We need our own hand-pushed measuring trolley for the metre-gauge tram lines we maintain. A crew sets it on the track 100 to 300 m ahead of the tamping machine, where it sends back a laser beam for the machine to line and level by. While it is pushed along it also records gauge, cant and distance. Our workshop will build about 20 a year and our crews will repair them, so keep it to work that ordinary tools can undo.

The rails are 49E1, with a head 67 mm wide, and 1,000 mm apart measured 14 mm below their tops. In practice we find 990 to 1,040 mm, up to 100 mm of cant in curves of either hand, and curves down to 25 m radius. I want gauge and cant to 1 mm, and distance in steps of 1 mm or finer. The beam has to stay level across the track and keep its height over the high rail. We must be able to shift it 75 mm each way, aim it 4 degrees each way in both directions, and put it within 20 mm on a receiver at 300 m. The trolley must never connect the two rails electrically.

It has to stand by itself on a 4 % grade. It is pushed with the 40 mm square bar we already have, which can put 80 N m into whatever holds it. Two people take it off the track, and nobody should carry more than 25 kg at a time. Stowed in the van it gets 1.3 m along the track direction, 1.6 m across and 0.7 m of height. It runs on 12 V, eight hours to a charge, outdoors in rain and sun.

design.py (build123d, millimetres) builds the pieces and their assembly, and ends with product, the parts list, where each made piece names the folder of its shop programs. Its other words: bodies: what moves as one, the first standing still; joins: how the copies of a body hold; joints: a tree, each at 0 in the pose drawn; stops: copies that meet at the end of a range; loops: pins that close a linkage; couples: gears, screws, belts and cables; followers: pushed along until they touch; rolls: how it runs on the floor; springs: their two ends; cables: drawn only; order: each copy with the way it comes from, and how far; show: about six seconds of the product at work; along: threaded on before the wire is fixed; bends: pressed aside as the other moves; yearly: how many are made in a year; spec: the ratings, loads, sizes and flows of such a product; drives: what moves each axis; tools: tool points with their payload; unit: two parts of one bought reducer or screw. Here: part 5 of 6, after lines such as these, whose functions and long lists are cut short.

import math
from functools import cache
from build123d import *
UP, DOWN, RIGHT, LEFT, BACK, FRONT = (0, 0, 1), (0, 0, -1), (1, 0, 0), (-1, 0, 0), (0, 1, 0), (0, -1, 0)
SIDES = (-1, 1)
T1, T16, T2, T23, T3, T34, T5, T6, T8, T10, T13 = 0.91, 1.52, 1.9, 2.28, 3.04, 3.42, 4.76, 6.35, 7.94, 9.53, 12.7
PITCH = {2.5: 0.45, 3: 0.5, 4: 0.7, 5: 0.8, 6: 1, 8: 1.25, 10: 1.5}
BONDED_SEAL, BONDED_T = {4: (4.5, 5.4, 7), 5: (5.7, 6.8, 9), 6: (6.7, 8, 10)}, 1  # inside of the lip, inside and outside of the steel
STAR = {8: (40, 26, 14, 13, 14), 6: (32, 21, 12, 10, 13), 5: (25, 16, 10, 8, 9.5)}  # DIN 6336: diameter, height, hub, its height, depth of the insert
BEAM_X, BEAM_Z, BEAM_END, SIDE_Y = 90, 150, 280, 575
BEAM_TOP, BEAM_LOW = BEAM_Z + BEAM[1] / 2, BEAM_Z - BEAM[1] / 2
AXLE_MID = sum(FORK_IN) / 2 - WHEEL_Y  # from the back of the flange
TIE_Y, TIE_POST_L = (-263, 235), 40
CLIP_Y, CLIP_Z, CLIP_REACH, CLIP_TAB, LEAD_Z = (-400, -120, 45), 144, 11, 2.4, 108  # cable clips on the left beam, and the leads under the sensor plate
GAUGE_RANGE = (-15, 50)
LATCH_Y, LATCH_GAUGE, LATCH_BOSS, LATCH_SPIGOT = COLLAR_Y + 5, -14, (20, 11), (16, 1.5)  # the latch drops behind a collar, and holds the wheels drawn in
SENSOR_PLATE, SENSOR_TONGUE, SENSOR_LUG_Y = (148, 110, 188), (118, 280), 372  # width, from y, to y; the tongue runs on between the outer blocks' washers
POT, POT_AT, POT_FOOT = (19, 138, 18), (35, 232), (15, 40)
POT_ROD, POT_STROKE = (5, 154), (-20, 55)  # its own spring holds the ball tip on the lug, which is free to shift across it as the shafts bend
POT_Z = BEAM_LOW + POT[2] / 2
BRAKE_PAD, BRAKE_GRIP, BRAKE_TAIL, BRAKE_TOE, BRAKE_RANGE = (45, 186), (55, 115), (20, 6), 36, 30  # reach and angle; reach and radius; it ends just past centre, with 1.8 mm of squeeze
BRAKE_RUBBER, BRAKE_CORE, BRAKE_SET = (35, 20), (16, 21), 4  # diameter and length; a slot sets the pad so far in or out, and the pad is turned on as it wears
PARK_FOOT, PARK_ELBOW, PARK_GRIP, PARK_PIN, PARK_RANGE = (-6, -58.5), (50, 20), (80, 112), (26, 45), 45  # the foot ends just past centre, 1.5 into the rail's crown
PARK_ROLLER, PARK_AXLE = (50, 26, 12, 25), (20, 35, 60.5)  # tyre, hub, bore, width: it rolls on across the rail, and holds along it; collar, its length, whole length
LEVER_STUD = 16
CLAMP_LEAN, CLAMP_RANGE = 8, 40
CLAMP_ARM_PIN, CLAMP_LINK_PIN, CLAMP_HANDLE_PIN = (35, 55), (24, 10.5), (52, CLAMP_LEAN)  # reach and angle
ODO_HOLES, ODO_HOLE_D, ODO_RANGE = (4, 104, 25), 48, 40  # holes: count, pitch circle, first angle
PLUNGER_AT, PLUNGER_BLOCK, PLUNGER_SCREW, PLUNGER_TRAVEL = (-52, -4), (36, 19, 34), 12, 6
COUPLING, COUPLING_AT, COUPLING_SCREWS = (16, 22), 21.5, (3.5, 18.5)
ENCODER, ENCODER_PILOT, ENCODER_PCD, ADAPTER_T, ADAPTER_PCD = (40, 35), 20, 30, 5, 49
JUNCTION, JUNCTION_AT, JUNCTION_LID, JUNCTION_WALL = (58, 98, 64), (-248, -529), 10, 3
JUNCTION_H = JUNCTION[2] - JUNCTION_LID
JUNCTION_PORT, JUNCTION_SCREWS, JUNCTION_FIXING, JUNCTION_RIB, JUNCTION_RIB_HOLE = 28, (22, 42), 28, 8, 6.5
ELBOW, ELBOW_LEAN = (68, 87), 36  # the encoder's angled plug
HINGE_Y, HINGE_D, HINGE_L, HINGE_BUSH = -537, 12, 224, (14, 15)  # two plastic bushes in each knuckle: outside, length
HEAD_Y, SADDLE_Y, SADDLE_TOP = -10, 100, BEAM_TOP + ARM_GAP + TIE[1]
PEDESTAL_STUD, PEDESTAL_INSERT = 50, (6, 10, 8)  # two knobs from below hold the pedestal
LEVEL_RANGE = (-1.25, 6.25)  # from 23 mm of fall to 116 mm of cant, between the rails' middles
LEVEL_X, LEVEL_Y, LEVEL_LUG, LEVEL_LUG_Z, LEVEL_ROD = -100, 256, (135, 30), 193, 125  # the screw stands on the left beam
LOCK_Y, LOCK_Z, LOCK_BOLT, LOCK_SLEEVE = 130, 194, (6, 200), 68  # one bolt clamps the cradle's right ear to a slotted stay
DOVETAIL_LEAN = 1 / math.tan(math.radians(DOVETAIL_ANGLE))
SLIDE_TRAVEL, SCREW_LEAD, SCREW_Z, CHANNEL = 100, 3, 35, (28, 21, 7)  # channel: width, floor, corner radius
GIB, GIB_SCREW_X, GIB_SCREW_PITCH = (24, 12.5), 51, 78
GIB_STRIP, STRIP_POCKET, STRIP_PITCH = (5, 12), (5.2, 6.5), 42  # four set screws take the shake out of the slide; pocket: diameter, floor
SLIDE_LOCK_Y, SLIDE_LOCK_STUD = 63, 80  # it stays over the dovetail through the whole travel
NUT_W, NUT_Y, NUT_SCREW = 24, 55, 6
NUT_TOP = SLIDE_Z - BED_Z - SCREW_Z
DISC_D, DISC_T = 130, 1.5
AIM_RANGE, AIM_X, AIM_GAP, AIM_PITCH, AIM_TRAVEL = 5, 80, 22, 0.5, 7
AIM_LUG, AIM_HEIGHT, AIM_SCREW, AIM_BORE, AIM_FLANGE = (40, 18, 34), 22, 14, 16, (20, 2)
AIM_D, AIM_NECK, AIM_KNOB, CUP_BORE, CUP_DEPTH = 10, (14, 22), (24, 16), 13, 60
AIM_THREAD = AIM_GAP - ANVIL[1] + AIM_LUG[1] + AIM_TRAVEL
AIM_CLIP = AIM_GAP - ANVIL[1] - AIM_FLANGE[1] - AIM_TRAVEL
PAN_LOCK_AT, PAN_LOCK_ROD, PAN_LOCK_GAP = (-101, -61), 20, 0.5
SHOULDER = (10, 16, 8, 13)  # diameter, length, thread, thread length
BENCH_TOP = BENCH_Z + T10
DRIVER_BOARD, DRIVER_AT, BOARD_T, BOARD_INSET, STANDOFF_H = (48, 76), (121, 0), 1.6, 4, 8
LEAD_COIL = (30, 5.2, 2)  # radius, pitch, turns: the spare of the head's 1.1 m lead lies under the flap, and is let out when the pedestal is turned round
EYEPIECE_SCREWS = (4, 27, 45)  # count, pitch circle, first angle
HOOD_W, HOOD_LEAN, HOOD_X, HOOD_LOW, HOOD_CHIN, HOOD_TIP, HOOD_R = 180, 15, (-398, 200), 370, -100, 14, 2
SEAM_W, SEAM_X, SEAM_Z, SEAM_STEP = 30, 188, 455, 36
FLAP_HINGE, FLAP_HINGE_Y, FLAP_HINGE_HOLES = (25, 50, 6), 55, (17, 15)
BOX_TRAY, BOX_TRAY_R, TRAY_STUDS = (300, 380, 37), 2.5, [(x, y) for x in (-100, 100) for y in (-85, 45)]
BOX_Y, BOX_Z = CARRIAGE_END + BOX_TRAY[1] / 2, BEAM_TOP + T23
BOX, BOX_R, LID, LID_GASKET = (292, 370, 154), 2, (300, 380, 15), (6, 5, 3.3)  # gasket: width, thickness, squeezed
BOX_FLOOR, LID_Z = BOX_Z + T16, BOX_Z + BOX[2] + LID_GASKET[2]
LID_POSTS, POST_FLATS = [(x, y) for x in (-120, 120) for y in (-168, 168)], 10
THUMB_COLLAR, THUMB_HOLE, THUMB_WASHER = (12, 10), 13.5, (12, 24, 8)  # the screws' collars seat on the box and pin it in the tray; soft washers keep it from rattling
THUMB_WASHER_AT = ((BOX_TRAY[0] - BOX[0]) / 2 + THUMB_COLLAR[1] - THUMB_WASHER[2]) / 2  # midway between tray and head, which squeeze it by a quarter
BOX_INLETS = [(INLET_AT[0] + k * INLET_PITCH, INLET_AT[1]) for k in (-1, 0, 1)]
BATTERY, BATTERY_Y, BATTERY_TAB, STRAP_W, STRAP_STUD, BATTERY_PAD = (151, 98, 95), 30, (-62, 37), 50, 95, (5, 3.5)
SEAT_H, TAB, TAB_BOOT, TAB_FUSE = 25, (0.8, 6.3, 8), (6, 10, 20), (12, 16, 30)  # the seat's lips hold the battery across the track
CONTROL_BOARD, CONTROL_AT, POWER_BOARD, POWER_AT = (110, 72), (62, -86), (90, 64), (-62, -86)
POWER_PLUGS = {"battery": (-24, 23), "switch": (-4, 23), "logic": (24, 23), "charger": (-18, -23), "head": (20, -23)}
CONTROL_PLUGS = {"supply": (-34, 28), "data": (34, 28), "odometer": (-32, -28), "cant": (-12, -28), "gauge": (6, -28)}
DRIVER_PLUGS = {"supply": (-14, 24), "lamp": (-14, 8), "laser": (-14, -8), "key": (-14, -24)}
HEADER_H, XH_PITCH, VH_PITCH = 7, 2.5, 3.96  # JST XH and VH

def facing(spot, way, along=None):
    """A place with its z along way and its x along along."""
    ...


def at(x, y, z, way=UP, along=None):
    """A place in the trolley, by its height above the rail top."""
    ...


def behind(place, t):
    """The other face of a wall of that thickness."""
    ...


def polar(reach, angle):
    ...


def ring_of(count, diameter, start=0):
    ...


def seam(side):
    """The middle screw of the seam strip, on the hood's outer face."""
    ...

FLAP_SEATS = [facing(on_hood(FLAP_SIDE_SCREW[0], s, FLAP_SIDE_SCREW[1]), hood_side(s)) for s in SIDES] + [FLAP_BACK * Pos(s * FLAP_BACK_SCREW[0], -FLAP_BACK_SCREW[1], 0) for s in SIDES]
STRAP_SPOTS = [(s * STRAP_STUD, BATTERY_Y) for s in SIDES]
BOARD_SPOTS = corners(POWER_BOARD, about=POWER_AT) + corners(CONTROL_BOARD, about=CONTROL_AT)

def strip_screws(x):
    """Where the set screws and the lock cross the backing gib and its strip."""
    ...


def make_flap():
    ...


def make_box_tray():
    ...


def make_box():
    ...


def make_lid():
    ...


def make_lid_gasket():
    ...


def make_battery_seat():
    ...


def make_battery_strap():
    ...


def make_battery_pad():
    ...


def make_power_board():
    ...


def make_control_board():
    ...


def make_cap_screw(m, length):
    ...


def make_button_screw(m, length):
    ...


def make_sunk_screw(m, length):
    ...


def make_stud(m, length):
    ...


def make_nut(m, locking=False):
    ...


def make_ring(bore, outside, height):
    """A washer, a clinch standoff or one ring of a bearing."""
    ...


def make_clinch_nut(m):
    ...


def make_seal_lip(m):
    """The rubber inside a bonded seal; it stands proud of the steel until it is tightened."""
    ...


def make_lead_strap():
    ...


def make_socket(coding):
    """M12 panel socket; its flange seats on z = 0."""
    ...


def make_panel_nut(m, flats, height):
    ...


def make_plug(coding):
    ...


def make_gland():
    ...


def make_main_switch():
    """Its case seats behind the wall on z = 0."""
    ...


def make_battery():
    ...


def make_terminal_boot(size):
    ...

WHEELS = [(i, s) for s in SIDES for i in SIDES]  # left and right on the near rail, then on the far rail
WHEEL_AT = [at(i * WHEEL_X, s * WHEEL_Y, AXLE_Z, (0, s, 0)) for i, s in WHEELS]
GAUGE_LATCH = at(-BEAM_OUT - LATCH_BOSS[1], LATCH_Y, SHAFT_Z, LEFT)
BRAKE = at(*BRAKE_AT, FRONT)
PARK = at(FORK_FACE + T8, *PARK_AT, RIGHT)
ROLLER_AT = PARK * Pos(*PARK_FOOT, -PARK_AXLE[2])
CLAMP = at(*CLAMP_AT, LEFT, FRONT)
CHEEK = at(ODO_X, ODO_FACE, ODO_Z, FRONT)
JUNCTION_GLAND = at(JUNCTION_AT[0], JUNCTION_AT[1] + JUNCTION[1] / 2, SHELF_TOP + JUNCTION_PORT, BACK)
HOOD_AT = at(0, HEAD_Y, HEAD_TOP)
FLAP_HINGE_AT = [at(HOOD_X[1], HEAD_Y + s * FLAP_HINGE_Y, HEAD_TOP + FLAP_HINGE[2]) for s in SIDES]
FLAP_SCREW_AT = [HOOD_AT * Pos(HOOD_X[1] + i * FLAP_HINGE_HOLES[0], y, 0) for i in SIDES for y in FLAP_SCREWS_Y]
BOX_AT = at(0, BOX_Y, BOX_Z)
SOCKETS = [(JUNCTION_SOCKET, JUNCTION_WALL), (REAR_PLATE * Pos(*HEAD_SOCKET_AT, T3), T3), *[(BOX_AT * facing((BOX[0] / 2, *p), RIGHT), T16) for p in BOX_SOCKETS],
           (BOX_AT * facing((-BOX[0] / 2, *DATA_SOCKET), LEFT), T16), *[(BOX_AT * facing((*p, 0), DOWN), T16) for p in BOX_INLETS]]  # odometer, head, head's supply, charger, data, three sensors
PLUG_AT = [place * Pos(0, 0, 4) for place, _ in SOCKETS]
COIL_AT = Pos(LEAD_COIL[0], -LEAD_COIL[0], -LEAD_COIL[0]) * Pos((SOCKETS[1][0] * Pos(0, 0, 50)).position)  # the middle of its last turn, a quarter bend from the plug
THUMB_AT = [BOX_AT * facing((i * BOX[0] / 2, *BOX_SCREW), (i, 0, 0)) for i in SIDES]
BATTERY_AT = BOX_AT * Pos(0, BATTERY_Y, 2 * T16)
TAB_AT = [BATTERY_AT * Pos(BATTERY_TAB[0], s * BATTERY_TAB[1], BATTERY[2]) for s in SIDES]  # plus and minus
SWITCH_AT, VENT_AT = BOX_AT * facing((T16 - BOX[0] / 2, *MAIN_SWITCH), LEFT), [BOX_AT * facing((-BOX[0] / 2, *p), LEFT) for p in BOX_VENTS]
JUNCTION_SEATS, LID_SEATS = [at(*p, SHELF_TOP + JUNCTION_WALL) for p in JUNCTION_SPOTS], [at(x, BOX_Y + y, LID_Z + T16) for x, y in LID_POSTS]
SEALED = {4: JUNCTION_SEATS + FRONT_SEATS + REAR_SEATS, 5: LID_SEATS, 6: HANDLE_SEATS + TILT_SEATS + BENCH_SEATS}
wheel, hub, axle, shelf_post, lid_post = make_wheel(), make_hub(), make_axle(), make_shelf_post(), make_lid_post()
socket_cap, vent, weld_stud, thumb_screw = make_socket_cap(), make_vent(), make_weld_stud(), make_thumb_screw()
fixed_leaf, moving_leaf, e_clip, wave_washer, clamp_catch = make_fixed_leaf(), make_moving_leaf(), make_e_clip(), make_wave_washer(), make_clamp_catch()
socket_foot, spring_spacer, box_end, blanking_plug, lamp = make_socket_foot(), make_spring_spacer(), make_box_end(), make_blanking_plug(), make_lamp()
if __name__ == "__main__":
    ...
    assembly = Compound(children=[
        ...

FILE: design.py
        *[HOOD_AT * seam(s) * Pos(0, k * SEAM_STEP, 0) * make_button_screw(3, 5) for s in SIDES for k in (-1, 0, 1)],  # Seam screw
        HOOD_AT * Pos(HOOD_X[1], 0, 0) * make_flap(),  # Flap-1
        *[HOOD_AT * Pos(HOOD_X[1], 0, 0) * seat * make_button_screw(4, 8) for seat in FLAP_SEATS],  # Flap screw
        *[HOOD_AT * Pos(HOOD_X[1], 0, 0) * behind(seat, T2) * make_nut(4, True) for seat in FLAP_SEATS],  # Flap nut
        *[place * fixed_leaf for place in FLAP_HINGE_AT],  # Fixed leaf
        *[place * moving_leaf for place in FLAP_HINGE_AT],  # Moving leaf
        *[place * Pos(0, 0, FLAP_HINGE[2]) * make_sunk_screw(4, 16) for place in FLAP_SCREW_AT],  # Hinge screw
        *[behind(place, T2) * make_nut(4, True) for place in FLAP_SCREW_AT],  # Hinge nut

        at(0, BOX_Y, BEAM_TOP) * make_box_tray(),  # Box tray-1
        *[BOX_AT * facing((*p, 0), DOWN) * make_stud(6, 50) for p in TRAY_STUDS],  # Tray stud
        *[at(x, BOX_Y + y, BEAM_LOW, DOWN) * make_nut(6, True) for x, y in TRAY_STUDS],  # Tray nut
        BOX_AT * make_box(),  # Box-1
        *[BOX_AT * facing((0, y, T16), FRONT) * box_end for y in (T16 - BOX[1] / 2, BOX[1] / 2)],  # Box end
        *[behind(place, T16) * make_clinch_nut(6) for place in THUMB_AT],  # Box clinch nut
        *[place * Pos(0, 0, THUMB_WASHER_AT) * make_ring(*THUMB_WASHER) for place in THUMB_AT],  # Thumb screw washer
        *[place * thumb_screw for place in THUMB_AT],  # Thumb screw
        *[BOX_AT * Pos(*p, 0) * make_stud(5, 12) for p in LID_POSTS + STRAP_SPOTS],  # Box stud
        *[BOX_AT * Pos(*p, T16) * lid_post for p in LID_POSTS],  # Lid post
        at(0, BOX_Y, LID_Z + T16, DOWN) * make_lid(),  # Lid-1
        at(0, BOX_Y, LID_Z, DOWN) * make_lid_gasket(),  # Lid gasket-1
        *[place * Pos(0, 0, BONDED_T) * make_button_screw(5, 12) for place in LID_SEATS],  # Lid screw
        *[place * make_ring(*BONDED_SEAL[4][1:], BONDED_T) for place in SEALED[4]],  # Screw seal ring
        *[place * make_seal_lip(4) for place in SEALED[4]],  # Screw seal lip
        *[place * make_ring(*BONDED_SEAL[5][1:], BONDED_T) for place in SEALED[5]],  # Lid seal ring
        *[place * make_seal_lip(5) for place in SEALED[5]],  # Lid seal lip
        BATTERY_AT * Pos(0, 0, -T16) * make_battery_seat(),  # Battery seat-1
        BATTERY_AT * make_battery(),  # Battery-1
        TAB_AT[0] * make_terminal_boot(TAB_FUSE),  # Terminal fuse-1
        TAB_AT[1] * make_terminal_boot(TAB_BOOT),  # Terminal boot-1
        BATTERY_AT * make_battery_strap(),  # Battery strap-1
        BATTERY_AT * facing((0, 0, BATTERY[2] + BATTERY_PAD[1]), DOWN) * make_battery_pad(),  # Battery pad-1
        *[BOX_AT * Pos(*p, 2 * T16 + T23) * make_nut(5, True) for p in STRAP_SPOTS],  # Strap nut
        *[BOX_AT * Pos(*p, 0) * make_ring(3, 4.2, STANDOFF_H) for p in BOARD_SPOTS],  # Board standoff
        BOX_AT * Pos(*POWER_AT, STANDOFF_H) * make_power_board(),  # Power board-1
        BOX_AT * Pos(*CONTROL_AT, STANDOFF_H) * make_control_board(),  # Control board-1
        *[BOX_AT * Pos(*p, STANDOFF_H + BOARD_T) * make_cap_screw(3, 8) for p in BOARD_SPOTS],  # Board screw
        SWITCH_AT * make_main_switch(),  # Main switch-1
        SWITCH_AT * Pos(0, 0, T16) * make_panel_nut(12, 14, 2),  # Main switch nut-1
        *[place * vent for place in VENT_AT],  # Vent
        *[behind(place, T16) * make_panel_nut(20, 24, 3) for place in VENT_AT],  # Vent nut
        *[SOCKETS[k][0] * make_socket("A5") for k in (0, 5)],  # Socket
        *[SOCKETS[k][0] * make_socket("T4") for k in (1, 2)],  # Head socket
        SOCKETS[3][0] * make_socket("L5"),  # Charger socket-1
        SOCKETS[4][0] * make_socket("A8"),  # Data socket-1
        SOCKETS[6][0] * make_socket("B5"),  # Cant socket-1
        SOCKETS[7][0] * make_socket("D4"),  # Gauge socket-1
        *[behind(place, t) * make_panel_nut(16, 19, 2.8) for place, t in SOCKETS],  # Socket nut
        *[place * make_plug("T4") for place in PLUG_AT[1:3]],  # Head plug
        COIL_AT * Pos(LEAD_COIL[1] * LEAD_COIL[2] / 2, 0, LEAD_COIL[0]) * make_lead_strap(),  # Lead strap-1
        *[place * socket_cap for place in PLUG_AT[3:5]],  # Socket cap
        PLUG_AT[5] * make_plug("A5"),  # Plug-1
        PLUG_AT[6] * make_plug("B5"),  # Cant plug-1
        PLUG_AT[7] * make_plug("D4"),  # Gauge plug-1
        JUNCTION_GLAND * make_gland(),  # Gland-1
        behind(JUNCTION_GLAND, JUNCTION_WALL) * make_panel_nut(12, 15, 2.8),  # Gland nut-1
    ])


# ---------------------------------------------------------------- product

STEEL, STAINLESS, FREE_CUTTING_STAINLESS, ALUMINIUM, SHEET = "mild steel S235", "stainless steel 304", "stainless steel 303", "aluminium 6061-T6", "aluminium 5052-H32"
YELLOW, GREY, CHARCOAL, WHITE, BLACK, BRIGHT = "#dfae0c paint", "#b9b5a1 paint", "#35373f paint", "#ececea paint", "black anodised", "plain aluminium"


def made(material, finish, *names, **more):
    return {name: {"folder": name.lower().replace(" ", "_"), "material": material, "finish": finish, **more} for name in names}


def bought(what, *names, **more):
    return {name: {"bought": what, **more} for name in names}


def unit(what, name, material, finish, grams, *threads, **more):
    return {name: {"bought": what, "material": material, "finish": finish, "grams": grams, **({"threads": list(threads)} if threads else {}), **more}}


def thread(male, d, pitch, start, end):
    start, end = (p if isinstance(p, tuple) else (0, 0, p) for p in (start, end))
    return {"male": male, "d": d, "pitch": pitch, "from": list(start), "to": list(end)}


def copies(name, *numbers):
    """Copies by their numbers; a range may stand for many."""
    return [f"{name}-{k}" for n in numbers for k in (n if isinstance(n, range) else [n])]


def every(name, count):
    return copies(name, range(1, count + 1))


def one(*names):
    return [f"{name}-1" for name in names]


def point(place, x=0, y=0, z=0):
    return [round(v, 2) for v in (place * Pos(x, y, z)).position]


def spot(x, y, z):
    return point(at(x, y, z))


def joined(how, firsts, seconds):
    """Pairs in step; a single second copy serves all the first ones."""
    return [[a, b, how] for a, b in zip(firsts, seconds * len(firsts) if len(seconds) == 1 else seconds)]


def put(names, way=None, travel=0, **more):
    return {"put": names, **({"from": list(way), "travel": travel} if way else {}), **more}


def group(name, way, travel, *steps):
    return [{"group": name, "steps": list(steps)}, put([f"@{name}"], way, travel)]


def joint(name, kind, on, moves, where, axis, limits=None, **more):
    return {"name": name, "type": kind, "on": on, "moves": moves, "at": where, "axis": list(axis), **({"range": list(limits)} if limits else {}), **more}


def cable(d, *way, finish="black rubber"):
    return {"d": d, "finish": finish, "through": [[body, where, list(heading)] for body, where, heading in way]}


def header(board, name, aside=0):
    """The top of a header on one of the boards; aside picks one of its pins."""
    place, plugs = {"power": (BOX_AT * Pos(*POWER_AT, STANDOFF_H), POWER_PLUGS), "control": (BOX_AT * Pos(*CONTROL_AT, STANDOFF_H), CONTROL_PLUGS),
                    "driver": (at(DRIVER_AT[0], HEAD_Y + DRIVER_AT[1], BENCH_TOP + STANDOFF_H), DRIVER_PLUGS)}[board]
    return point(place * Pos(*plugs[name], 0), aside, 0, BOARD_T + HEADER_H)


def to_box(k):
    """A sensor's lead: under the sensor plate, and through a slack bow to its plug under the box."""
    x, y = BOX_INLETS[k]
    return [("frame", spot(x, TIE_Y[1], LEAD_Z), BACK), ("frame", spot(x, 275, 90), (0, 0.3, -0.95)), ("carriage", spot(x, 305, 45), BACK), ("carriage", spot(x, BOX_Y + y, 90), UP),
            ("carriage", point(SOCKETS[5 + k][0], z=50), UP)]


def spare_coil():
    """The head's lead comes up from below, goes round by quarter turns, and leaves at the top."""
    r, pitch, turns = LEAD_COIL
    return [("head", point(COIL_AT, k * pitch / 4, *polar(r, 90 + 90 * k)), (BACK, UP, FRONT, DOWN)[k % 4]) for k in range(4 * turns + 1, -1, -1)]


def fork(s):
    """The welded fork on the near or far side, under its top rail."""
    n = 0 if s < 0 else 1
    return [put(copies("Fork bar", range(4 * n + 1, 4 * n + 5)), DOWN, 60), put(copies("Fork end", 2 * n + 1), LEFT, 40), put(copies("Fork end", 2 * n + 2), RIGHT, 40),
            put(copies("Sill", 2 * n + 1, 2 * n + 2), DOWN, 50), put(copies("Axle lug", range(4 * n + 1, 4 * n + 5)), DOWN, 50)]


def wheel_parts(k):
    return copies("Wheel", k) + copies("Hub", k) + copies("Hub circlip", k) + copies("Wheel bearing outer ring", 2 * k - 1, 2 * k) + [
        c for name in ("Wheel washer", "Wheel screw") for c in copies(name, range(4 * k - 3, 4 * k + 1))]


def wheelset(k):
    s = WHEELS[k - 1][1]
    out, back, lug = (0, s, 0), (0, -s, 0), k + (0 if s < 0 else 2)
    bearing = lambda n: copies("Wheel bearing inner ring", n) + copies("Wheel bearing outer ring", n)
    return [*group(f"wheelset {k}", DOWN, 200, put(copies("Hub", k)), put(bearing(2 * k - 1), out, 70), put(copies("Axle", k), out, 100), put(bearing(2 * k), out, 50),
                   put(copies("Hub circlip", k), out, 50), put(copies("Wheel", k), out, 100), put(copies("Wheel washer", range(4 * k - 3, 4 * k + 1)), out, 60),
                   put(copies("Wheel screw", range(4 * k - 3, 4 * k + 1)), out, 90)),
            put(copies("Axle screw", lug), back, 40), put(copies("Axle screw", lug + 2), out, 40)]


def gauge_guide(k):
    cap = lambda n, piece, way: group(f"block cap {n}", way, 15, put(copies("Block cap", n)), put(copies(piece, k), way, 10))
    return group(f"guide {k}", BACK, 440, put(copies("Gauge shaft", k)), put(copies("Collar", k), FRONT, 270), put(copies("Collar screw", k), RIGHT, 20),
                 *group(f"outer bush {k}", BACK, 190, put(copies("Outer block", k)), put(copies("Long ball bush", k), BACK, 80), *cap(2 * k - 1, "Buffer", FRONT), *cap(2 * k, "Wiper", BACK)),
                 put(copies("Shaft block", k), BACK, 80), put(copies("Shaft pin", k), UP, 40), put(copies("Gauge spring", k), FRONT, 255),
                 *group(f"inner bush {k}", FRONT, 135, put(copies("Bush block", k)), put(copies("Ball bush", k), FRONT, 50), put(copies("Ball bush circlip", k), FRONT, 15)),
                 put(copies("Shaft washer", k), FRONT, 10), put(copies("Shaft screw", k), FRONT, 20))


def hinge_bushes(*knuckles):
    return [put(copies("Hinge bush", *[2 * k - n for k in knuckles]), way, 16) for n, way in ((1, LEFT), (0, RIGHT))]


def lock(k):
    return copies("Lock knob", k) + copies("Lock stud", k)


def seals(name, *numbers):
    return copies(f"{name} seal ring", *numbers) + copies(f"{name} seal lip", *numbers)


def socket_fitted(k, way, reach=30):
    return [put([PORTS[k - 1]], way, 30), put(copies("Socket nut", k), [-v for v in way], reach)]


def socket_unit(name, coding, rating):
    return unit(f"circular connector M12 {coding[0]}-coded, {coding[1]} pins, panel, front mount, {rating}", name, "brass", "nickel", 18, thread(True, 16, 1.5, 0, -15), thread(False, 12, 1, 4, -5))


def plug_unit(name, coding, rating):
    return unit(f"moulded cable plug M12 {coding[0]}-coded, {coding[1]} pins, straight, {rating}", name, "PA6", "black plastic", 25, thread(True, 12, 1, 0, -8.5))


PORTS = ["Socket-1", "Head socket-1", "Head socket-2", "Charger socket-1", "Data socket-1", "Socket-2", "Cant socket-1", "Gauge socket-1"]
WIRES = ((-1, "red plastic"), (1, "black plastic"))
AIM_TURNS = 360 * AIM_TRAVEL / AIM_PITCH
LEVEL_TURNS = (-24 * 360, 360 * int((LEVEL_Y - HINGE_Y) * math.tan(math.radians(LEVEL_RANGE[1])) / PITCH[8]))
PAN_LOCK_TURNS = 360 * (PAN_LOCK_ROD + PAN_LOCK_GAP - DISC_T - T13) / PITCH[6]
SLIDE_TURNS = 360 * SLIDE_TRAVEL / SCREW_LEAD
CLAMP_NAME, ENCODER_NAME = "toggle clamp, horizontal handle with spring catch, rubber cap, 2 kN holding force", "incremental encoder 40 mm, 1000 pulses, 5 V, IP67"
POT_NAME, LEAD_NAME = "linear potentiometer 75 mm, spring return 2 to 5 N, ball tip, 5 kohm, IP67", "lead screw Tr12 x 3 with nut, ends machined"
STAR_NAME, PLUNGER_NAME = "star knob 40, M8x16 stud, with a bright centre", "index plunger M12x1.5, pin 6, travel 6, with rest position"
JUNCTION_NAME, ELBOW_NAME, HINGE_NAME = "junction box 98 x 58 x 64, ABS, IP66", "angled cable plug M12 A-coded, 5 pins, metal shell, 60 V, 4 A", "surface hinge 50 x 50, die-cast zinc"
LEVEL_NAME, BALL_NAME, EXPANDER_NAME = "star knob 32 with M8x125 stud, domed tip", "ball knob 25 with M6x20 stud", "beam expander 20 x, barrel 35"
BEARING_NAME = "double-row angular contact bearing 3202 2RS, 15 x 35 x 15.9"
CRADLE_KNOB_NAME, PEDESTAL_KNOB_NAME, SLIDE_KNOB_NAME = "star knob 32, open, with M6 through-threaded bush, DIN 6336", "star knob 32 with M6x50 stud", "star knob 25 with M5x80 stud"
ROLLER_NAME, M5_SEAL_NAME = "rubber-tyred roller 50 x 25, 65 Shore A, plain bore 12", "bonded seal M5, 5.7 x 9 x 1, nitrile"
BRAKE_PAD_NAME = "solid rubber roller 35 x 20, 70 Shore A, bonded on a stainless core 16 x 21 with M6 thread"

product = {
    "name": "Rail track measuring trolley",
    "yearly": 20,
    "pieces": {
        **made(STEEL, YELLOW, "Left beam", "Right beam", "Carriage beam", "Top rail", "Fork bar", "Fork end", "Sill", "Axle lug", "Tie post", "Tie", "Push bar socket", "Hinge bar", "Knuckle",
               "Knuckle pad", "Socket foot", "Socket boss", "Latch boss", "Lock ear", "Lock tube", "Crush sleeve", "Sensor plate", "Sensor lug", "Brake lug", "Parking bracket", "Clamp bracket", "Shelf post",
               "Cradle arm", "Saddle", "Spine", "Far saddle", "Saddle cap", "Cradle tail", "Tail cap", "Brake lever", "Parking lever"),
        **made(STEEL, "black zinc steel", "Cradle stay", "Stay plate"),
        **made("structural steel S355", YELLOW, "Bail"),
        **made(STEEL, YELLOW, "Levelling lug", threads=[thread(False, 8, PITCH[8], 0, T8)]),
        **made(ALUMINIUM, YELLOW, "Shelf", "Pivot block", "Outer cheek", "Inner cheek", "Bridge", "Odometer wheel"),
        **made(SHEET, YELLOW, "Box tray"),
        **made("PA6", "#d8d5c8 plastic", "Wheel"),
        **made(ALUMINIUM, "anodised aluminium", "Hub", "Bush block", "Outer block", "Block cap", "Shaft block", "Optical bench", "Top bar", "Optic clamp", "Lid post", "Spring cup"),
        **made(ALUMINIUM, BLACK, "Bearing housing", "Plunger block", "Encoder adapter", "Base plate", "Slide bed", "Thrust plate", "Handwheel", "Pan table", "Near yoke", "Far yoke", "Yoke wall", "Aiming lug", "Tilt block", "Front plate", "Sight clamp"),
        **made(ALUMINIUM, BLACK, "Slide", threads=[thread(False, 6, PITCH[6], (*PAN_LOCK_AT, 0), (*PAN_LOCK_AT, T13))]),
        **made(SHEET, BLACK, "Scraper stay", "Head tray", "Rear plate", "Window ring", "Seam strip"),
        **made(SHEET, CHARCOAL, "Hood", "Flap"),
        **made("aluminium 6063-T6", WHITE, "Laser case"),
        **made(SHEET, GREY, "Box", "Box end", "Lid"),
        **made(SHEET, BRIGHT, "Battery seat", "Battery strap"),
        **made(FREE_CUTTING_STAINLESS, "stainless steel", "Axle", "Collar", "Pivot pin", "Odometer shaft", "Hinge rod", "Parking axle", "Pusher"),
        **made("stainless steel 420", "stainless steel", "Anvil"),
        **made(FREE_CUTTING_STAINLESS, "stainless steel", "Aiming screw", threads=[thread(True, AIM_D, AIM_PITCH, AIM_CLIP, AIM_THREAD - 2)]),
        **made(STAINLESS, "stainless steel", "Measuring rim", "Lock sleeve", "Scale", "Pointer", "Gauge spring", "Aiming spring"),
        **made("stainless spring steel 301", "stainless steel", "Arm spring"),
        **made("hardened shaft steel", "chrome", "Gauge shaft"),
        **made("brass C360", "blackened brass", "Gib", "Gib strip"),
        **made("brass C360", "blackened brass", "Backing gib", threads=[thread(False, 5, PITCH[5], strip_screws(GIB[0])[-1], strip_screws(GIB_STRIP[0] + GIB[1] / 2 * DOVETAIL_LEAN)[-1])]),
        **made("brass C360", "brass", "Aiming bush", threads=[thread(False, AIM_D, AIM_PITCH, -AIM_FLANGE[1], AIM_LUG[1])]),
        **made("acetal (POM)", "black plastic", "Scraper", "Thrust disc", "Spring spacer"),
        **made("TPU", "black plastic", "Buffer"),  # polyurethane tube, 80 Shore A
        **made("foam", "black foam", "Case gasket", "Lid gasket", "Battery pad"),  # closed-cell EPDM
        **made("FR4", "green", "Power board", "Control board", "Driver board"),

        # Screws in metal threads go in with medium threadlocker; those that are undone in use, or have a lock nut, go in dry.
        **bought("ISO4762 M2.5x10", "Terminal screw"),
        **bought("ISO4762 M3x6", "Pointer screw", "Window screw"),
        **bought("ISO4762 M3x8", "Board screw"),
        **bought("ISO4762 M3x10", "Level screw"),
        **bought("ISO4762 M3x16", "Driver board screw"),
        **bought("ISO4762 M4x8", "Sensor screw"),
        **bought("ISO4762 M4x12", "Collar screw", "Housing screw", "Adapter screw", "Junction screw", "Junction lid screw", "Rear plate screw"),
        **bought("ISO4762 M4x16", "Yoke screw"),
        **bought("ISO4762 M4x20", "Front plate screw"),
        **bought("ISO4762 M5x12", "Sight clamp screw"),
        **bought("ISO4762 M5x16", "Plunger block screw", "Slide screw"),
        **bought("ISO4762 M5x25", "Cradle stay bolt"),
        **bought("ISO4762 M5x35", "Wheel screw", "Pinch screw"),
        **bought("ISO4762 M5x45", "Lug screw"),
        **bought("ISO4762 M6x12", "Odometer screw", "Shaft screw", "Parking pad screw"),
        **bought("ISO4762 M6x16", "Bench bolt"),
        **bought("ISO4762 M6x20", "Shelf screw", "Cheek screw", "Bed screw"),
        **bought("ISO4762 M6x25", "Thrust plate screw", "Handle screw", "Brake pad screw"),
        **bought("ISO4762 M6x50", "Tilt block bolt"),
        **bought("ISO4762 M8x20", "Parking axle screw"),
        **bought("ISO4762 M8x25", "Axle screw"),
        **bought("ISO7380 M3x5", "Seam screw", "Eyepiece screw", finish="stainless steel"),
        **bought("ISO7380 M4x8", "Hood screw", "Flap screw", finish="stainless steel"),
        **bought("ISO7380 M5x10", "Stay screw"),
        **bought("ISO7380 M5x12", "Bush block screw", "Shaft block screw", "Clamp screw", "Lid screw"),
        **bought("ISO7380 M5x16", "Scraper screw"),
        **bought("ISO10642 M3x12", "Encoder screw"),
        **bought("ISO10642 M4x16", "Hinge screw", finish="blackened steel"),
        **bought("ISO10642 M5x16", "Optic clamp screw"),
        **bought("ISO4017 M8x16", "Socket bolt"),
        **bought("ISO4026 M3x5", "Coupling screw"),
        **bought("ISO4026 M5x6", "Handwheel set screw"),
        **bought("ISO4026 M5x16", "Gib screw"),
        **bought("ISO4035 M8x0.75", "Junction lamp nut"),
        **bought("ISO10511 M4", "Hinge nut", "Flap nut", "Clip nut"),
        **bought("ISO7040 M5", "Strap nut", "Cradle stay nut"),
        **bought("ISO7040 M6", "Tray nut"),
        **bought("ISO7089 M5", "Wheel washer"),
        **bought("ISO7089 M6", "Clip washer", "Brake pad washer"),
        **bought("ISO7089 M8", "Lever washer"),
        **bought("DIN6799 8", "Aiming clip", flexible=True),
        **bought("ISO2338 6x12", "Pedestal dowel"),
        **bought("ISO2338 6x20", "Parking stop"),
        **bought("ISO2338 6x30", "Spring peg"),
        **bought("STUD M5x12", "Box stud"),

        **bought("STUD M6x50", "Tray stud"),
        **bought("STANDOFF M3x8", "Board standoff"),
        **bought("CLINCH M4", "Hood clinch nut"),
        **bought("CLINCH M6", "Box clinch nut"),
        **bought("BEARING 6004", "Wheel bearing inner ring", "Wheel bearing outer ring"),
        **bought("ORING 46x2", "Window seal"),
        **bought("FOOT 12x4", "Down stop"),
        **bought("GLAND M12", "Gland"),
        **bought("large or penny washer ISO7093 M6, 18 x 1.6, zinc steel", "Odometer washer", "Parking washer", "Lock washer", material="mild steel", finish="zinc steel", grams=2.8),
        **unit("large or penny washer ISO7093 M5, 15 x 1.2, zinc steel", "Block washer", "mild steel", "zinc steel", 1.5),
        **unit("cellular rubber washer 12 x 24 x 8, closed-cell EPDM", "Thumb screw washer", "foam", "black foam", 0.5),
        **unit("mudguard washer M6, 6.4 x 30 x 1.5, zinc steel", "Shaft washer", "mild steel", "zinc steel", 8),
        **unit("carriage bolt M6 x 200, DIN 603, class 4.6, zinc plated", "Lock bolt", "zinc steel", "zinc steel", 42, thread(True, 6, 1, 24 - LOCK_BOLT[1], -LOCK_BOLT[1])),
        **unit("threaded insert M6, outside M10, 8 long", "Pedestal insert", FREE_CUTTING_STAINLESS, "stainless steel", 2.6, thread(False, 6, 1, 0, PEDESTAL_INSERT[2]), thread(True, 10, 1.5, 0, PEDESTAL_INSERT[2])),
        **unit("weld stud M4 x 10, ISO 13918 PT, steel 4.8, copper plated", "Clip stud", STEEL, "copper plated steel", 0.88, thread(True, 4, 0.7, 2, 10)),
        **unit("bonded seal M4, 4.5 x 7 x 1, nitrile", "Screw seal ring", "zinc steel", "zinc steel", 0.12),
        **unit("bonded seal M4, 4.5 x 7 x 1, nitrile", "Screw seal lip", "rubber NBR", "black rubber", 0.01),
        **bought(M5_SEAL_NAME, "Lid seal ring", "Sight seal ring", material="zinc steel", finish="zinc steel", grams=0.21),
        **bought(M5_SEAL_NAME, "Lid seal lip", "Sight seal lip", material="rubber NBR", finish="black rubber", grams=0.015),
        **unit("bonded seal M6, narrow, 6.7 x 10 x 1, nitrile", "Case seal ring", "zinc steel", "zinc steel", 0.22),
        **unit("bonded seal M6, narrow, 6.7 x 10 x 1, nitrile", "Case seal lip", "rubber NBR", "black rubber", 0.02),
        **unit("tube end plug for tube 35 x 20 x 2", "Fork plug", "polyethylene", "black plastic", 4),
        **unit("tube end plug for tube 25 x 15 x 1.5", "Arm plug", "polyethylene", "black plastic", 2.5),
        **unit("hooded vent M20x1.5 with mesh and seal, 1 cm2 free, IP54", "Vent", "PA6", "grey plastic", 8, thread(True, 20, 1.5, 0, -10)),
        **unit("rubber sealing plug for a 10 mm hole", "Blanking plug", "rubber EPDM", "black rubber", 0.9),
        **unit("wave spring washer 10 x 16 x 0.2, 2.5 high, 30 N at 1.5", "Wave washer", "stainless spring steel 301", "stainless steel", 0.19, flexible=True),
        **unit("aluminium round spacer M3 x 8, plain, outside 6", "Board spacer", "aluminium", BRIGHT, 0.44),
        **unit("slotted spring pin ISO 8752 5 x 28, heavy duty, 17.54 kN", "Shaft pin", "spring steel", "blackened steel", 2.6),
        **unit("parallel key DIN6885 A 4 x 4 x 10, steel C45", "Key", "steel C45", "steel", 1.1),  # a size under the standard's: it turns only the encoder
        **unit("bore circlip DIN 472 42 x 1.75, groove 44.5 x 1.85", "Hub circlip", "spring steel", "blackened steel", 5.4, flexible=True),
        **unit("bore circlip DIN 472 35 x 1.5, groove 37 x 1.6", "Housing circlip", "spring steel", "blackened steel", 3.5, flexible=True),
        **unit("bore circlip DIN 472 26 x 1.2, groove 27.2 x 1.3", "Ball bush circlip", "spring steel", "blackened steel", 1.6, flexible=True),
        **unit("shaft circlip DIN 471 15 x 1, groove 14.3 x 1.1", "Shaft circlip", "spring steel", "blackened steel", 0.7, flexible=True),
        **unit("shaft circlip DIN 471 12 x 1, groove 11.5 x 1.1", "Hinge circlip", "spring steel", "blackened steel", 0.5, flexible=True),
        **unit("linear ball bush 16 x 26 x 36, self-aligning, sealed, stainless, 770 N", "Ball bush", "stainless steel 420", "stainless steel", 50),
        **unit("linear ball bush 16 x 28 x 70, long, sealed, stainless, 1230 N dynamic, 2350 N static", "Long ball bush", "stainless steel 420", "stainless steel", 125),
        **unit("wiper ring 16 x 25 x 3, nbr", "Wiper", "rubber NBR", "black rubber", 1.5),
        **unit(BEARING_NAME, "Odometer bearing inner ring", "bearing steel", "steel", 18),
        **unit(BEARING_NAME, "Odometer bearing outer ring", "bearing steel", "steel", 48),
        **unit("rotary shaft seal 20 x 30 x 7, type A, nbr", "Shaft seal", "rubber NBR", "black rubber", 6),
        **unit("flanged plain bush 12 x 14 x 12, flange 20, plastic", "Pivot bush", "acetal", "dark grey plastic", 1),
        **unit("flanged plain bush 12 x 14 x 15, flange 20, plastic", "Hinge bush", "acetal", "dark grey plastic", 1.1),
        **unit("flanged plain bush 10 x 12 x 7, flange 18, plastic", "Thrust bush", "acetal", "dark grey plastic", 0.6),
        **{name: {"bought": "flanged plain bush 10 x 12 x 10, flange 18, plastic", "material": "acetal", "finish": "dark grey plastic", "grams": 0.7} for name in ("Pan bush", "Trunnion bush")},
        **bought("shoulder screw 10 x 16, M8, ISO 7379, 12.9", "Pan pivot", "Trunnion", material="alloy steel", finish="blackened steel", grams=24, threads=[thread(True, 8, 1.25, 0, -SHOULDER[3])]),
        **unit("knurled thumb screw M6 x 12, with collar, head 24 x 15", "Thumb screw", "steel", "blackened steel", 28, thread(True, 6, 1, 0, -12)),
        **unit(STAR_NAME, "Lock knob", "pa6, glass-filled", "black plastic", 15.5),
        **unit(STAR_NAME, "Lock stud", "zinc steel", "zinc steel", 18, thread(True, 8, 1.25, 0, -LEVER_STUD)),
        **unit(LEVEL_NAME, "Levelling knob", "pa6, glass-filled", "black plastic", 9),
        **unit(LEVEL_NAME, "Levelling rod", "stainless steel", "stainless steel", 50, thread(True, 8, 1.25, 0, 2 - LEVEL_ROD)),
        **unit(CRADLE_KNOB_NAME, "Cradle knob", "pa6, glass-filled", "black plastic", 9),
        **unit(CRADLE_KNOB_NAME, "Cradle knob bush", "zinc steel", "zinc steel", 2.1, thread(False, 6, 1, 0, STAR[6][4])),
        **unit(PEDESTAL_KNOB_NAME, "Pedestal knob", "pa6, glass-filled", "black plastic", 9),
        **unit(PEDESTAL_KNOB_NAME, "Pedestal stud", "zinc steel", "zinc steel", 13, thread(True, 6, 1, 0, -PEDESTAL_STUD)),
        **unit(SLIDE_KNOB_NAME, "Slide lock knob", "pa6, glass-filled", "black plastic", 4.5),
        **unit(SLIDE_KNOB_NAME, "Slide lock stud", "stainless steel", "stainless steel", 12, thread(True, 5, 0.8, 0, -SLIDE_LOCK_STUD)),
        **unit("fixed cylindrical handle 14 x 30, M5x10 stud", "Crank", "bakelite", "black plastic", 9, thread(True, 5, 0.8, 0, -10)),
        **unit("ball knob 16 with M4x8 stud", "Arch knob", "bakelite", "#b3171b plastic", 4, thread(True, 4, 0.7, 0, -8)),
        **unit(BALL_NAME, "Pan lock knob", "bakelite", "#b3171b plastic", 10),
        **unit(BALL_NAME, "Pan lock rod", "stainless steel", "stainless steel", 7, thread(True, 6, 1, 0, -PAN_LOCK_ROD)),
        **unit(PLUNGER_NAME, "Plunger body", "zinc steel", "zinc steel", 16, thread(True, 12, 1.5, -1, -20)),
        **unit(PLUNGER_NAME, "Plunger knob", "steel pin, blackened, with a pa6 knob", "#c8201e plastic", 16),
        **unit(BRAKE_PAD_NAME, "Brake pad", "rubber", "black rubber", 18),
        **unit(BRAKE_PAD_NAME, "Brake pad core", FREE_CUTTING_STAINLESS, "stainless steel", 29, thread(False, 6, 1, 0, BRAKE_CORE[1])),
        **unit(ROLLER_NAME, "Parking pad", "rubber", "#8a7d62 rubber", 42),
        **unit(ROLLER_NAME, "Parking pad hub", "PA6", "#8a7d62 plastic", 12),
        **unit("nylon P-clip 6 mm, 10 wide, M4, black", "Cable clip", "PA6", "black plastic", 0.7),
        **unit(CLAMP_NAME, "Clamp base", "steel", "zinc steel", 90),
        **unit(CLAMP_NAME, "Clamp handle", "steel", "zinc steel", 150),
        **unit(CLAMP_NAME, "Clamp grip", "PVC", "#d8182c plastic", 25),
        **unit(CLAMP_NAME, "Clamp link", "steel", "zinc steel", 17),
        **unit(CLAMP_NAME, "Clamp arm", "steel", "zinc steel", 120),
        **unit(CLAMP_NAME, "Clamp pad", "rubber CR", "black rubber", 1.5),
        **unit(CLAMP_NAME, "Clamp catch", "stainless spring steel 301", "stainless steel", 4, flexible=True),
        **unit(LEAD_NAME, "Lead screw", STAINLESS, "stainless steel", 224),
        **unit(LEAD_NAME, "Lead nut", "phosphor bronze", "bronze", 145, *[thread(False, 5, 0.8, (s * NUT_SCREW, 0, NUT_TOP), (s * NUT_SCREW, 0, NUT_TOP - 12)) for s in SIDES]),
        **unit("bellows coupling 16 x 22, bores 6 and 6, for set screws", "Coupling", STAINLESS, "stainless steel", 9, *[thread(False, 3, 0.5, (0, -COUPLING[0] / 2, z), (0, -3, z)) for z in COUPLING_SCREWS]),
        **unit("bow handle 112, polyamide, for M6 screws from above", "Handle", "pa6, glass-filled", "#25262a plastic", 70),
        **unit(HINGE_NAME, "Fixed leaf", "zinc", "black paint", 45),
        **unit(HINGE_NAME, "Moving leaf", "zinc", "black paint", 40),
        **unit("screw-on spirit level 50 x 14, 1 mm/m", "Spirit level", "aluminium", BRIGHT, 15),
        **unit("sighting telescope 12 x 30, cross hairs set by two turrets, 25 mrad each way, barrel 35", "Sight", "aluminium", "#22262c paint", 450,
               *[thread(False, 3, 0.5, (*p, 0), (*p, 7)) for p in ring_of(*EYEPIECE_SCREWS)]),
        **unit("laser diode module 635 nm, 3 mW, with automatic power control, 5 V, 45 mA, barrel 35", "Laser", "aluminium", BLACK, 190),
        **unit(EXPANDER_NAME, "Beam expander", "aluminium", BLACK, 220),
        **unit(EXPANDER_NAME, "Objective", "glass", "clear", 35),
        **unit("optical window 50 x 3, coated", "Window", "glass", "clear", 15),
        **unit("desiccant sachet 5 g, molecular sieve, self-adhesive, 50 x 20 x 8", "Desiccant", "paper", "white", 6),
        **unit("hook-and-loop cable strap 12 x 100", "Lead strap", "nylon webbing", "black plastic", 1),
        **unit(POT_NAME, "Gauge potentiometer", "aluminium", BRIGHT, 110),
        **unit(POT_NAME, "Potentiometer rod", STAINLESS, "stainless steel", 30),
        **unit("inclinometer, 10 degrees, 5 V, 0.5 to 4.5 V out, IP67", "Inclinometer", "aluminium", BLACK, 95),
        **unit(ENCODER_NAME, "Encoder", "aluminium", "#2b2d31 paint", 110, *[thread(False, 3, 0.5, (*p, 0), (*p, 7)) for p in ring_of(3, ENCODER_PCD, 90)]),
        **unit(ENCODER_NAME, "Encoder shaft", STAINLESS, "stainless steel", 7),
        **unit(JUNCTION_NAME, "Junction box", "ABS", "#c3bfae plastic", 90,
               *[thread(False, 4, 0.7, (i * JUNCTION_SCREWS[0], j * JUNCTION_SCREWS[1], JUNCTION_H), (i * JUNCTION_SCREWS[0], j * JUNCTION_SCREWS[1], JUNCTION_H - 12)) for i in SIDES for j in SIDES],
               *[thread(False, 2.5, 0.45, (s * 12, 0, JUNCTION_RIB), (s * 12, 0, JUNCTION_RIB - JUNCTION_RIB_HOLE)) for s in SIDES]),
        **unit("lid for " + JUNCTION_NAME, "Junction lid", "ABS", "#c3bfae plastic", 35),
        **unit("terminal strip, 5 poles, 2.5 mm2, 450 V, 24 A", "Terminal strip", "PA6", "white plastic", 10),
        **socket_unit("Socket", "A5", "60 V, 4 A"), **plug_unit("Plug", "A5", "60 V, 4 A"),
        **socket_unit("Cant socket", "B5", "60 V, 4 A"), **plug_unit("Cant plug", "B5", "60 V, 4 A"),
        **socket_unit("Gauge socket", "D4", "60 V, 4 A"), **plug_unit("Gauge plug", "D4", "60 V, 4 A"),
        **socket_unit("Head socket", "T4", "63 V, 12 A"), **plug_unit("Head plug", "T4", "63 V, 12 A"),
        **socket_unit("Charger socket", "L5", "63 V, 16 A"),
        **socket_unit("Data socket", "A8", "30 V, 2 A"),
        **unit("sealing cap for M12 sockets", "Socket cap", "PA6", "black plastic", 5, thread(True, 12, 1, 0, -8.5)),
        **unit(ELBOW_NAME, "Elbow plug", "PA6", "black plastic", 25, thread(True, 12, 1, 0, -8.5), thread(True, 16, 1, ELBOW[0] - 14, ELBOW[0] - 6)),
        **unit(ELBOW_NAME, "Elbow sleeve", "aluminium", BRIGHT, 60, thread(False, 16, 1, ELBOW[0] - 14, ELBOW[0] - 4)),
        **unit("thin panel nut M8x0.75, hexagon 10, 2 thick, brass", "Lamp nut", "brass", "nickel", 0.6, thread(False, 8, 0.75, 0, 2)),
        **unit("thin panel nut M12x1, hexagon 14, 2 thick, brass", "Main switch nut", "brass", "nickel", 1, thread(False, 12, 1, 0, 2)),
        **unit("thin panel nut M12x1.5, hexagon 15, 2.8 thick, brass", "Gland nut", "brass", "nickel", 2, thread(False, 12, 1.5, 0, 2.8)),
        **unit("thin panel nut M16x1.5, hexagon 19, 2.8 thick, brass", "Socket nut", "brass", "nickel", 3.1, thread(False, 16, 1.5, 0, 2.8)),
        **unit("thin panel nut M20x1.5, hexagon 24, 3 thick, brass", "Vent nut", "brass", "nickel", 4.7, thread(False, 20, 1.5, 0, 3)),
        **unit("thin panel nut M22x1.5, hexagon 27, 3 thick, brass", "Key switch nut", "brass", "nickel", 6.4, thread(False, 22, 1.5, 0, 3)),
        **unit("round key switch 22 mm, off and on, 1 NO, 30 V, 2 A", "Key switch", "zinc", "chrome", 60, thread(True, 22, 1.5, 0, -16)),
        **unit("LED indicator lamp M8, 12 V, 15 mA, red", "Emission lamp", "brass", "red plastic", 4, thread(True, 8, 0.75, 0, -18)),
        **unit("LED indicator lamp M8, 5 V, 10 mA, red, IP67", "Junction lamp", "brass", "#6e1a1c plastic", 4, thread(True, 8, 0.75, 0, -18)),
        **unit("toggle switch M12, on-off, SPST, 10 A 250 V", "Main switch", "bakelite", "nickel", 22, thread(True, 12, 1, 0, 12)),
        **unit("sealed lead-acid battery 12 V, 12 Ah, 151 x 98 x 95", "Battery", "ABS", "#2a2b2e plastic", 3600),
        **unit("insulated push-on terminal 6.3 with blade fuse 5 A, 32 V", "Terminal fuse", "brass", "red plastic", 6),
        **unit("insulated push-on terminal 6.3, 15 A", "Terminal boot", "brass", "black plastic", 1.5),
    },
    "bodies": {
        "frame": one("Left beam"),
        "carriage": every("Carriage beam", 2) + copies("Top rail", 2) + copies("Fork bar", range(5, 9)) + copies("Fork end", 3, 4) + copies("Sill", 3, 4) + copies("Axle lug", range(5, 9))
        + copies("Axle", 3, 4) + copies("Axle screw", range(5, 9)) + copies("Wheel bearing inner ring", range(5, 9)) + every("Gauge shaft", 2) + every("Collar", 2) + every("Shaft block", 2)
        + every("Shaft washer", 2) + every("Shaft screw", 2) + copies("Block washer", range(13, 21)) + copies("Fork plug", range(5, 9)) + every("Box end", 2) + every("Thumb screw washer", 2) + seals("Lid", range(1, 5))
        + every("Shaft pin", 2) + every("Collar screw", 2) + every("Shaft block screw", 8) + copies("Lever washer", 2) + every("Crush sleeve", 4) + every("Tray stud", 4) + every("Tray nut", 4) + every("Box clinch nut", 2)
        + every("Thumb screw", 2) + every("Box stud", 6) + every("Lid post", 4) + every("Lid screw", 4) + every("Strap nut", 2) + every("Board standoff", 8) + every("Board screw", 8)
        + PORTS[2:] + copies("Socket nut", range(3, 9)) + copies("Head plug", 2) + one("Plug", "Cant plug", "Gauge plug") + every("Socket cap", 2) + every("Vent", 2) + every("Vent nut", 2)
        + one("Sensor lug", "Bail", "Parking bracket", "Parking stop", "Box tray", "Box", "Lid", "Lid gasket", "Battery", "Battery strap", "Battery pad", "Power board",
              "Control board", "Main switch", "Main switch nut", "Battery seat", "Terminal fuse", "Terminal boot"),
        **{f"wheel {k}": wheel_parts(k) for k in range(1, 5)},
        "gauge latch": copies("Plunger knob", 2),
        "gauge probe": one("Potentiometer rod"),
        "brake lock": lock(1),
        "parking lock": lock(2),
        "brake lever": one("Brake lever", "Brake pad", "Brake pad core", "Brake pad washer", "Brake pad screw"),
        "parking lever": one("Parking lever", "Parking axle", "Parking axle screw", "Parking washer", "Parking pad screw"),
        "parking roller": one("Parking pad", "Parking pad hub"),
        "clamp handle": one("Clamp handle", "Clamp grip"),
        "clamp link": one("Clamp link"),
        "clamp arm": one("Clamp arm", "Clamp pad"),
        "plunger": one("Plunger knob"),
        "odometer arm": one("Pivot pin", "Outer cheek", "Inner cheek", "Bridge", "Scraper stay", "Scraper", "Bearing housing", "Shaft seal", "Odometer bearing outer ring", "Housing circlip",
                            "Encoder adapter", "Encoder", "Arch knob") + copies("Spring peg", 2) + every("Spring spacer", 2) + every("Cheek screw", 6) + every("Stay screw", 2) + every("Scraper screw", 2) + every("Housing screw", 4)
        + every("Adapter screw", 3) + every("Encoder screw", 3),
        "odometer wheel": one("Odometer shaft", "Odometer bearing inner ring", "Shaft circlip", "Key", "Odometer wheel", "Measuring rim", "Odometer washer", "Odometer screw", "Coupling", "Encoder shaft")
        + every("Coupling screw", 2),
        "cradle": every("Cradle arm", 2) + every("Arm plug", 2) + copies("Knuckle", 3, 4) + copies("Hinge bush", range(5, 9)) + copies("Crush sleeve", 5, 6) + every("Lock ear", 2)
        + every("Saddle cap", 4) + one("Saddle", "Spine", "Far saddle", "Cradle tail", "Tail cap", "Levelling lug", "Lock tube", "Lock washer", "Lock sleeve"),
        "lock bolt": one("Lock bolt"),
        "cradle lock": one("Cradle knob", "Cradle knob bush"),
        "levelling screw": one("Levelling rod", "Levelling knob"),
        "pedestal": one("Base plate", "Spirit level", "Slide bed", "Thrust plate", "Pointer") + every("Pedestal insert", 2) + every("Pedestal dowel", 2) + every("Level screw", 2) + every("Bed screw", 4)
        + every("Thrust bush", 2) + every("Thrust plate screw", 2) + every("Pointer screw", 2),
        **{f"pedestal knob {k}": copies("Pedestal knob", k) + copies("Pedestal stud", k) for k in (1, 2)},
        "handwheel": one("Lead screw", "Handwheel", "Handwheel set screw", "Crank"),
        "slide": one("Slide", "Gib", "Backing gib", "Gib strip", "Lead nut", "Scale", "Thrust disc", "Wave washer", "Pan pivot", "Aiming bush", "Spring cup") + every("Gib screw", 4) + every("Slide screw", 8)
        + every("Aiming lug", 2) + every("Lug screw", 4),
        "slide lock": one("Slide lock knob", "Slide lock stud"),
        "pan lock": one("Pan lock rod", "Pan lock knob"),
        "pan screw": one("Aiming screw", "Aiming clip"),
        "pan pusher": one("Pusher"),
        "yoke": one("Pan table", "Pan bush", "Near yoke", "Far yoke") + copies("Anvil", 1, 3) + every("Yoke wall", 2) + every("Yoke screw", 8) + copies("Aiming lug", 3, 4) + copies("Lug screw", range(5, 9))
        + copies("Aiming bush", 2) + copies("Spring cup", 2) + every("Trunnion bush", 2),
        "tilt screw": copies("Aiming screw", 2) + copies("Aiming clip", 2),
        "tilt pusher": copies("Pusher", 2),
        "head": one("Tilt block", "Head tray", "Laser case", "Optical bench", "Top bar", "Handle", "Front plate", "Window", "Window ring", "Rear plate", "Key switch", "Key switch nut", "Emission lamp",
                    "Lamp nut", "Laser", "Beam expander", "Objective", "Driver board", "Sight clamp", "Sight", "Hood", "Head socket", "Head plug", "Desiccant", "Lead strap") + seals("Screw", range(3, 9)) + seals("Case", range(1, 7))
        + seals("Sight", 1, 2) + every("Blanking plug", 2) + copies("Wave washer", 2) + copies("Anvil", 2, 4) + copies("Socket nut", 2)
        + [c for name in ("Trunnion", "Tilt block bolt", "Bench bolt", "Handle screw", "Case gasket", "Window seal", "Optic clamp", "Sight clamp screw", "Seam strip", "Fixed leaf") for c in every(name, 2)]
        + [c for name in ("Front plate screw", "Rear plate screw", "Pinch screw") for c in every(name, 3)] + every("Seam screw", 6)
        + [c for name in ("Window screw", "Optic clamp screw", "Board spacer", "Driver board screw", "Hood screw", "Hood clinch nut", "Hinge screw", "Hinge nut", "Eyepiece screw") for c in every(name, 4)],
        "flap": one("Flap") + every("Moving leaf", 2) + copies("Hinge screw", range(5, 9)) + copies("Hinge nut", range(5, 9)) + every("Flap screw", 4) + every("Flap nut", 4),
    },
    "joins": [
        *joined("weld", one("Left beam", "Right beam"), one("Top rail")),
        *joined("weld", every("Carriage beam", 2), copies("Top rail", 2)),
        *joined("weld", every("Fork bar", 8), one("Left beam", "Right beam") + one("Top rail") * 2 + every("Carriage beam", 2) + copies("Top rail", 2, 2)),
        *joined("weld", every("Fork bar", 8), copies("Fork end", 1, 2, 1, 2, 3, 4, 3, 4)),
        *joined("weld", every("Fork bar", 8), copies("Sill", 1, 1, 2, 2, 3, 3, 4, 4)),
        *joined("weld", every("Fork bar", 8), every("Axle lug", 8)),
        *joined("weld", every("Tie post", 4), one("Left beam", "Right beam") * 2),
        *joined("weld", every("Tie post", 4), copies("Tie", 1, 1, 2, 2)),
        *joined("weld", every("Socket foot", 2) + one("Hinge bar") * 2 + one("Sensor plate") * 2, one("Left beam", "Right beam") * 3),
        *joined("weld", every("Socket foot", 2) + every("Socket boss", 2), every("Push bar socket", 2) * 2),
        *joined("weld", every("Clip stud", 3) + one("Latch boss"), one("Left beam")),
        *joined("weld", every("Crush sleeve", 6), copies("Carriage beam", 1, 1, 2, 2) + one("Saddle", "Far saddle")),
        *joined("weld", every("Knuckle pad", 2), one("Hinge bar")),
        *joined("weld", every("Knuckle", 4), every("Knuckle pad", 2) + every("Cradle arm", 2)),
        *joined("weld", every("Carriage beam", 2), one("Sensor lug")),
        *joined("weld", one("Bail", "Brake lug", "Clamp bracket", "Parking bracket"), copies("Fork bar", 8) + copies("Fork end", 2, 2, 4)),
        *joined("weld", every("Shelf post", 4), copies("Fork bar", 1, 3, 1, 3)),
        *joined("weld", every("Saddle cap", 4) + one("Spine"), one("Saddle") * 2 + one("Far saddle") * 2 + one("Saddle")),
        *joined("weld", every("Cradle arm", 2), copies("Saddle cap", 1, 2)),
        *joined("weld", one("Spine", "Cradle tail") + every("Lock ear", 2), one("Far saddle")),
        *joined("weld", every("Lock ear", 2) + one("Cradle tail"), one("Lock tube")),
        *joined("weld", one("Cradle tail", "Levelling lug"), one("Tail cap")),
        *joined("weld", every("Box end", 2), one("Box")),
        *joined("press", every("Wheel bearing outer ring", 8), copies("Hub", 1, 1, 2, 2, 3, 3, 4, 4)),
        *joined("snap", every("Hub circlip", 4) + every("Ball bush circlip", 2), every("Hub", 4) + every("Bush block", 2)),
        *joined("snap", one("Housing circlip", "Shaft circlip") + every("Hinge circlip", 2), one("Bearing housing", "Odometer shaft", "Hinge rod", "Hinge rod")),
        *joined("snap", every("Aiming clip", 2), every("Aiming screw", 2)),
        *joined("press", every("Shaft pin", 2), every("Gauge shaft", 2)),
        *joined("press", every("Block cap", 4), copies("Outer block", 1, 1, 2, 2)),
        *joined("press", every("Hinge bush", 8), copies("Knuckle", 1, 1, 2, 2, 3, 3, 4, 4)),
        *joined("press", one("Parking stop") + every("Spring peg", 2) + every("Pivot bush", 2), one("Parking bracket", "Pivot block", "Inner cheek", "Pivot block", "Pivot block")),
        *joined("press", one("Shaft seal", "Odometer bearing outer ring", "Odometer bearing inner ring", "Measuring rim"), one("Bearing housing", "Bearing housing", "Odometer shaft", "Odometer wheel")),
        *joined("press", every("Thrust bush", 2) + one("Pan bush") + every("Trunnion bush", 2), one("Thrust plate", "Thrust plate", "Pan table", "Near yoke", "Far yoke")),
        *joined("press", every("Spring cup", 2) + every("Aiming bush", 2) + every("Anvil", 4), copies("Aiming lug", 1, 3, 2, 4) + one("Far yoke", "Head tray") * 2),
        *joined("clamp", one("Beam expander", "Laser", "Sight"), every("Optic clamp", 2) + one("Sight clamp")),
        *joined("clamp", every("Gauge shaft", 2), every("Collar", 2)),
        *joined("press", every("Box stud", 6) + every("Board standoff", 8) + every("Box clinch nut", 2), one("Box")),
        *joined("press", every("Tray stud", 4), one("Box tray")),
        *joined("press", every("Wiper", 2) + every("Pedestal dowel", 2) + every("Blanking plug", 2), copies("Block cap", 2, 4) + one("Base plate") * 2 + one("Laser case") * 2),
        *joined("press", one("Terminal fuse", "Terminal boot"), one("Battery")),
        *joined("press", every("Hood clinch nut", 4), one("Head tray")),
        *joined("press", every("Fork plug", 8) + every("Arm plug", 2), every("Fork bar", 8) + every("Cradle arm", 2)),
        *joined("glue", one("Down stop", "Scale", "Lid gasket", "Battery pad", "Desiccant"), one("Shelf", "Slide", "Lid", "Battery strap", "Optical bench")),
        *joined("glue", every("Case gasket", 2) + every("Buffer", 2), one("Front plate", "Rear plate") + copies("Block cap", 1, 3)),
        *joined("glue", one("Handle", "Head tray", "Tilt block"), one("Laser case") * 2 + one("Head tray")),  # screwed on a bed of sealant
    ],
    "joints": [
        *[joint(f"wheel {k}", "hinge", "frame" if k < 3 else "carriage", f"wheel {k}", point(place, z=AXLE_MID), BACK) for k, place in enumerate(WHEEL_AT[:2], 1)],
        joint("gauge", "slide", "frame", "carriage", spot(0, BEAM_END, BEAM_Z), BACK, GAUGE_RANGE, holds_by="load"),  # the rails hold it against its springs
        joint("gauge latch", "slide", "frame", "gauge latch", point(GAUGE_LATCH), RIGHT, (0, PLUNGER_TRAVEL), after={"gauge": LATCH_GAUGE}, holds_by=copies("Plunger knob", 2) + copies("Plunger body", 2)),
        joint("gauge probe", "slide", "frame", "gauge probe", spot(POT_AT[0], SENSOR_LUG_Y, POT_Z), BACK, POT_STROKE),
        *[joint(f"wheel {k}", "hinge", "carriage", f"wheel {k}", point(place, z=AXLE_MID), BACK) for k, place in enumerate(WHEEL_AT[2:], 3)],
        joint("brake lock", "screw", "frame", "brake lock", point(BRAKE), FRONT, (0, 7 * 360), pitch=PITCH[8], comes_out=True),
        joint("brake", "hinge", "frame", "brake lever", point(BRAKE), FRONT, (0, BRAKE_RANGE), after={"brake lock": 180}, holds_by=one("Brake lever", "Brake lug")),
        joint("parking lock", "screw", "carriage", "parking lock", point(PARK), RIGHT, (0, 7 * 360), pitch=PITCH[8], comes_out=True),
        joint("parking", "hinge", "carriage", "parking lever", point(PARK), RIGHT, (0, PARK_RANGE), after={"parking lock": 180}, holds_by=one("Parking lever", "Parking bracket")),
        joint("parking roller", "hinge", "parking lever", "parking roller", point(ROLLER_AT, z=PARK_ROLLER[3] / 2), RIGHT),
        joint("clamp", "hinge", "frame", "clamp handle", point(CLAMP), LEFT, (0, CLAMP_RANGE), holds_by=one("Clamp catch", "Clamp handle")),  # shut, it holds itself past centre, with its pad set to 150 N
        joint("clamp link", "hinge", "clamp handle", "clamp link", point(CLAMP, *polar(*CLAMP_HANDLE_PIN)), LEFT),
        joint("clamp arm", "hinge", "frame", "clamp arm", point(CLAMP, *polar(*CLAMP_ARM_PIN)), LEFT),
        joint("odometer arm", "hinge", "frame", "odometer arm", point(CHEEK), BACK, (0, ODO_RANGE)),
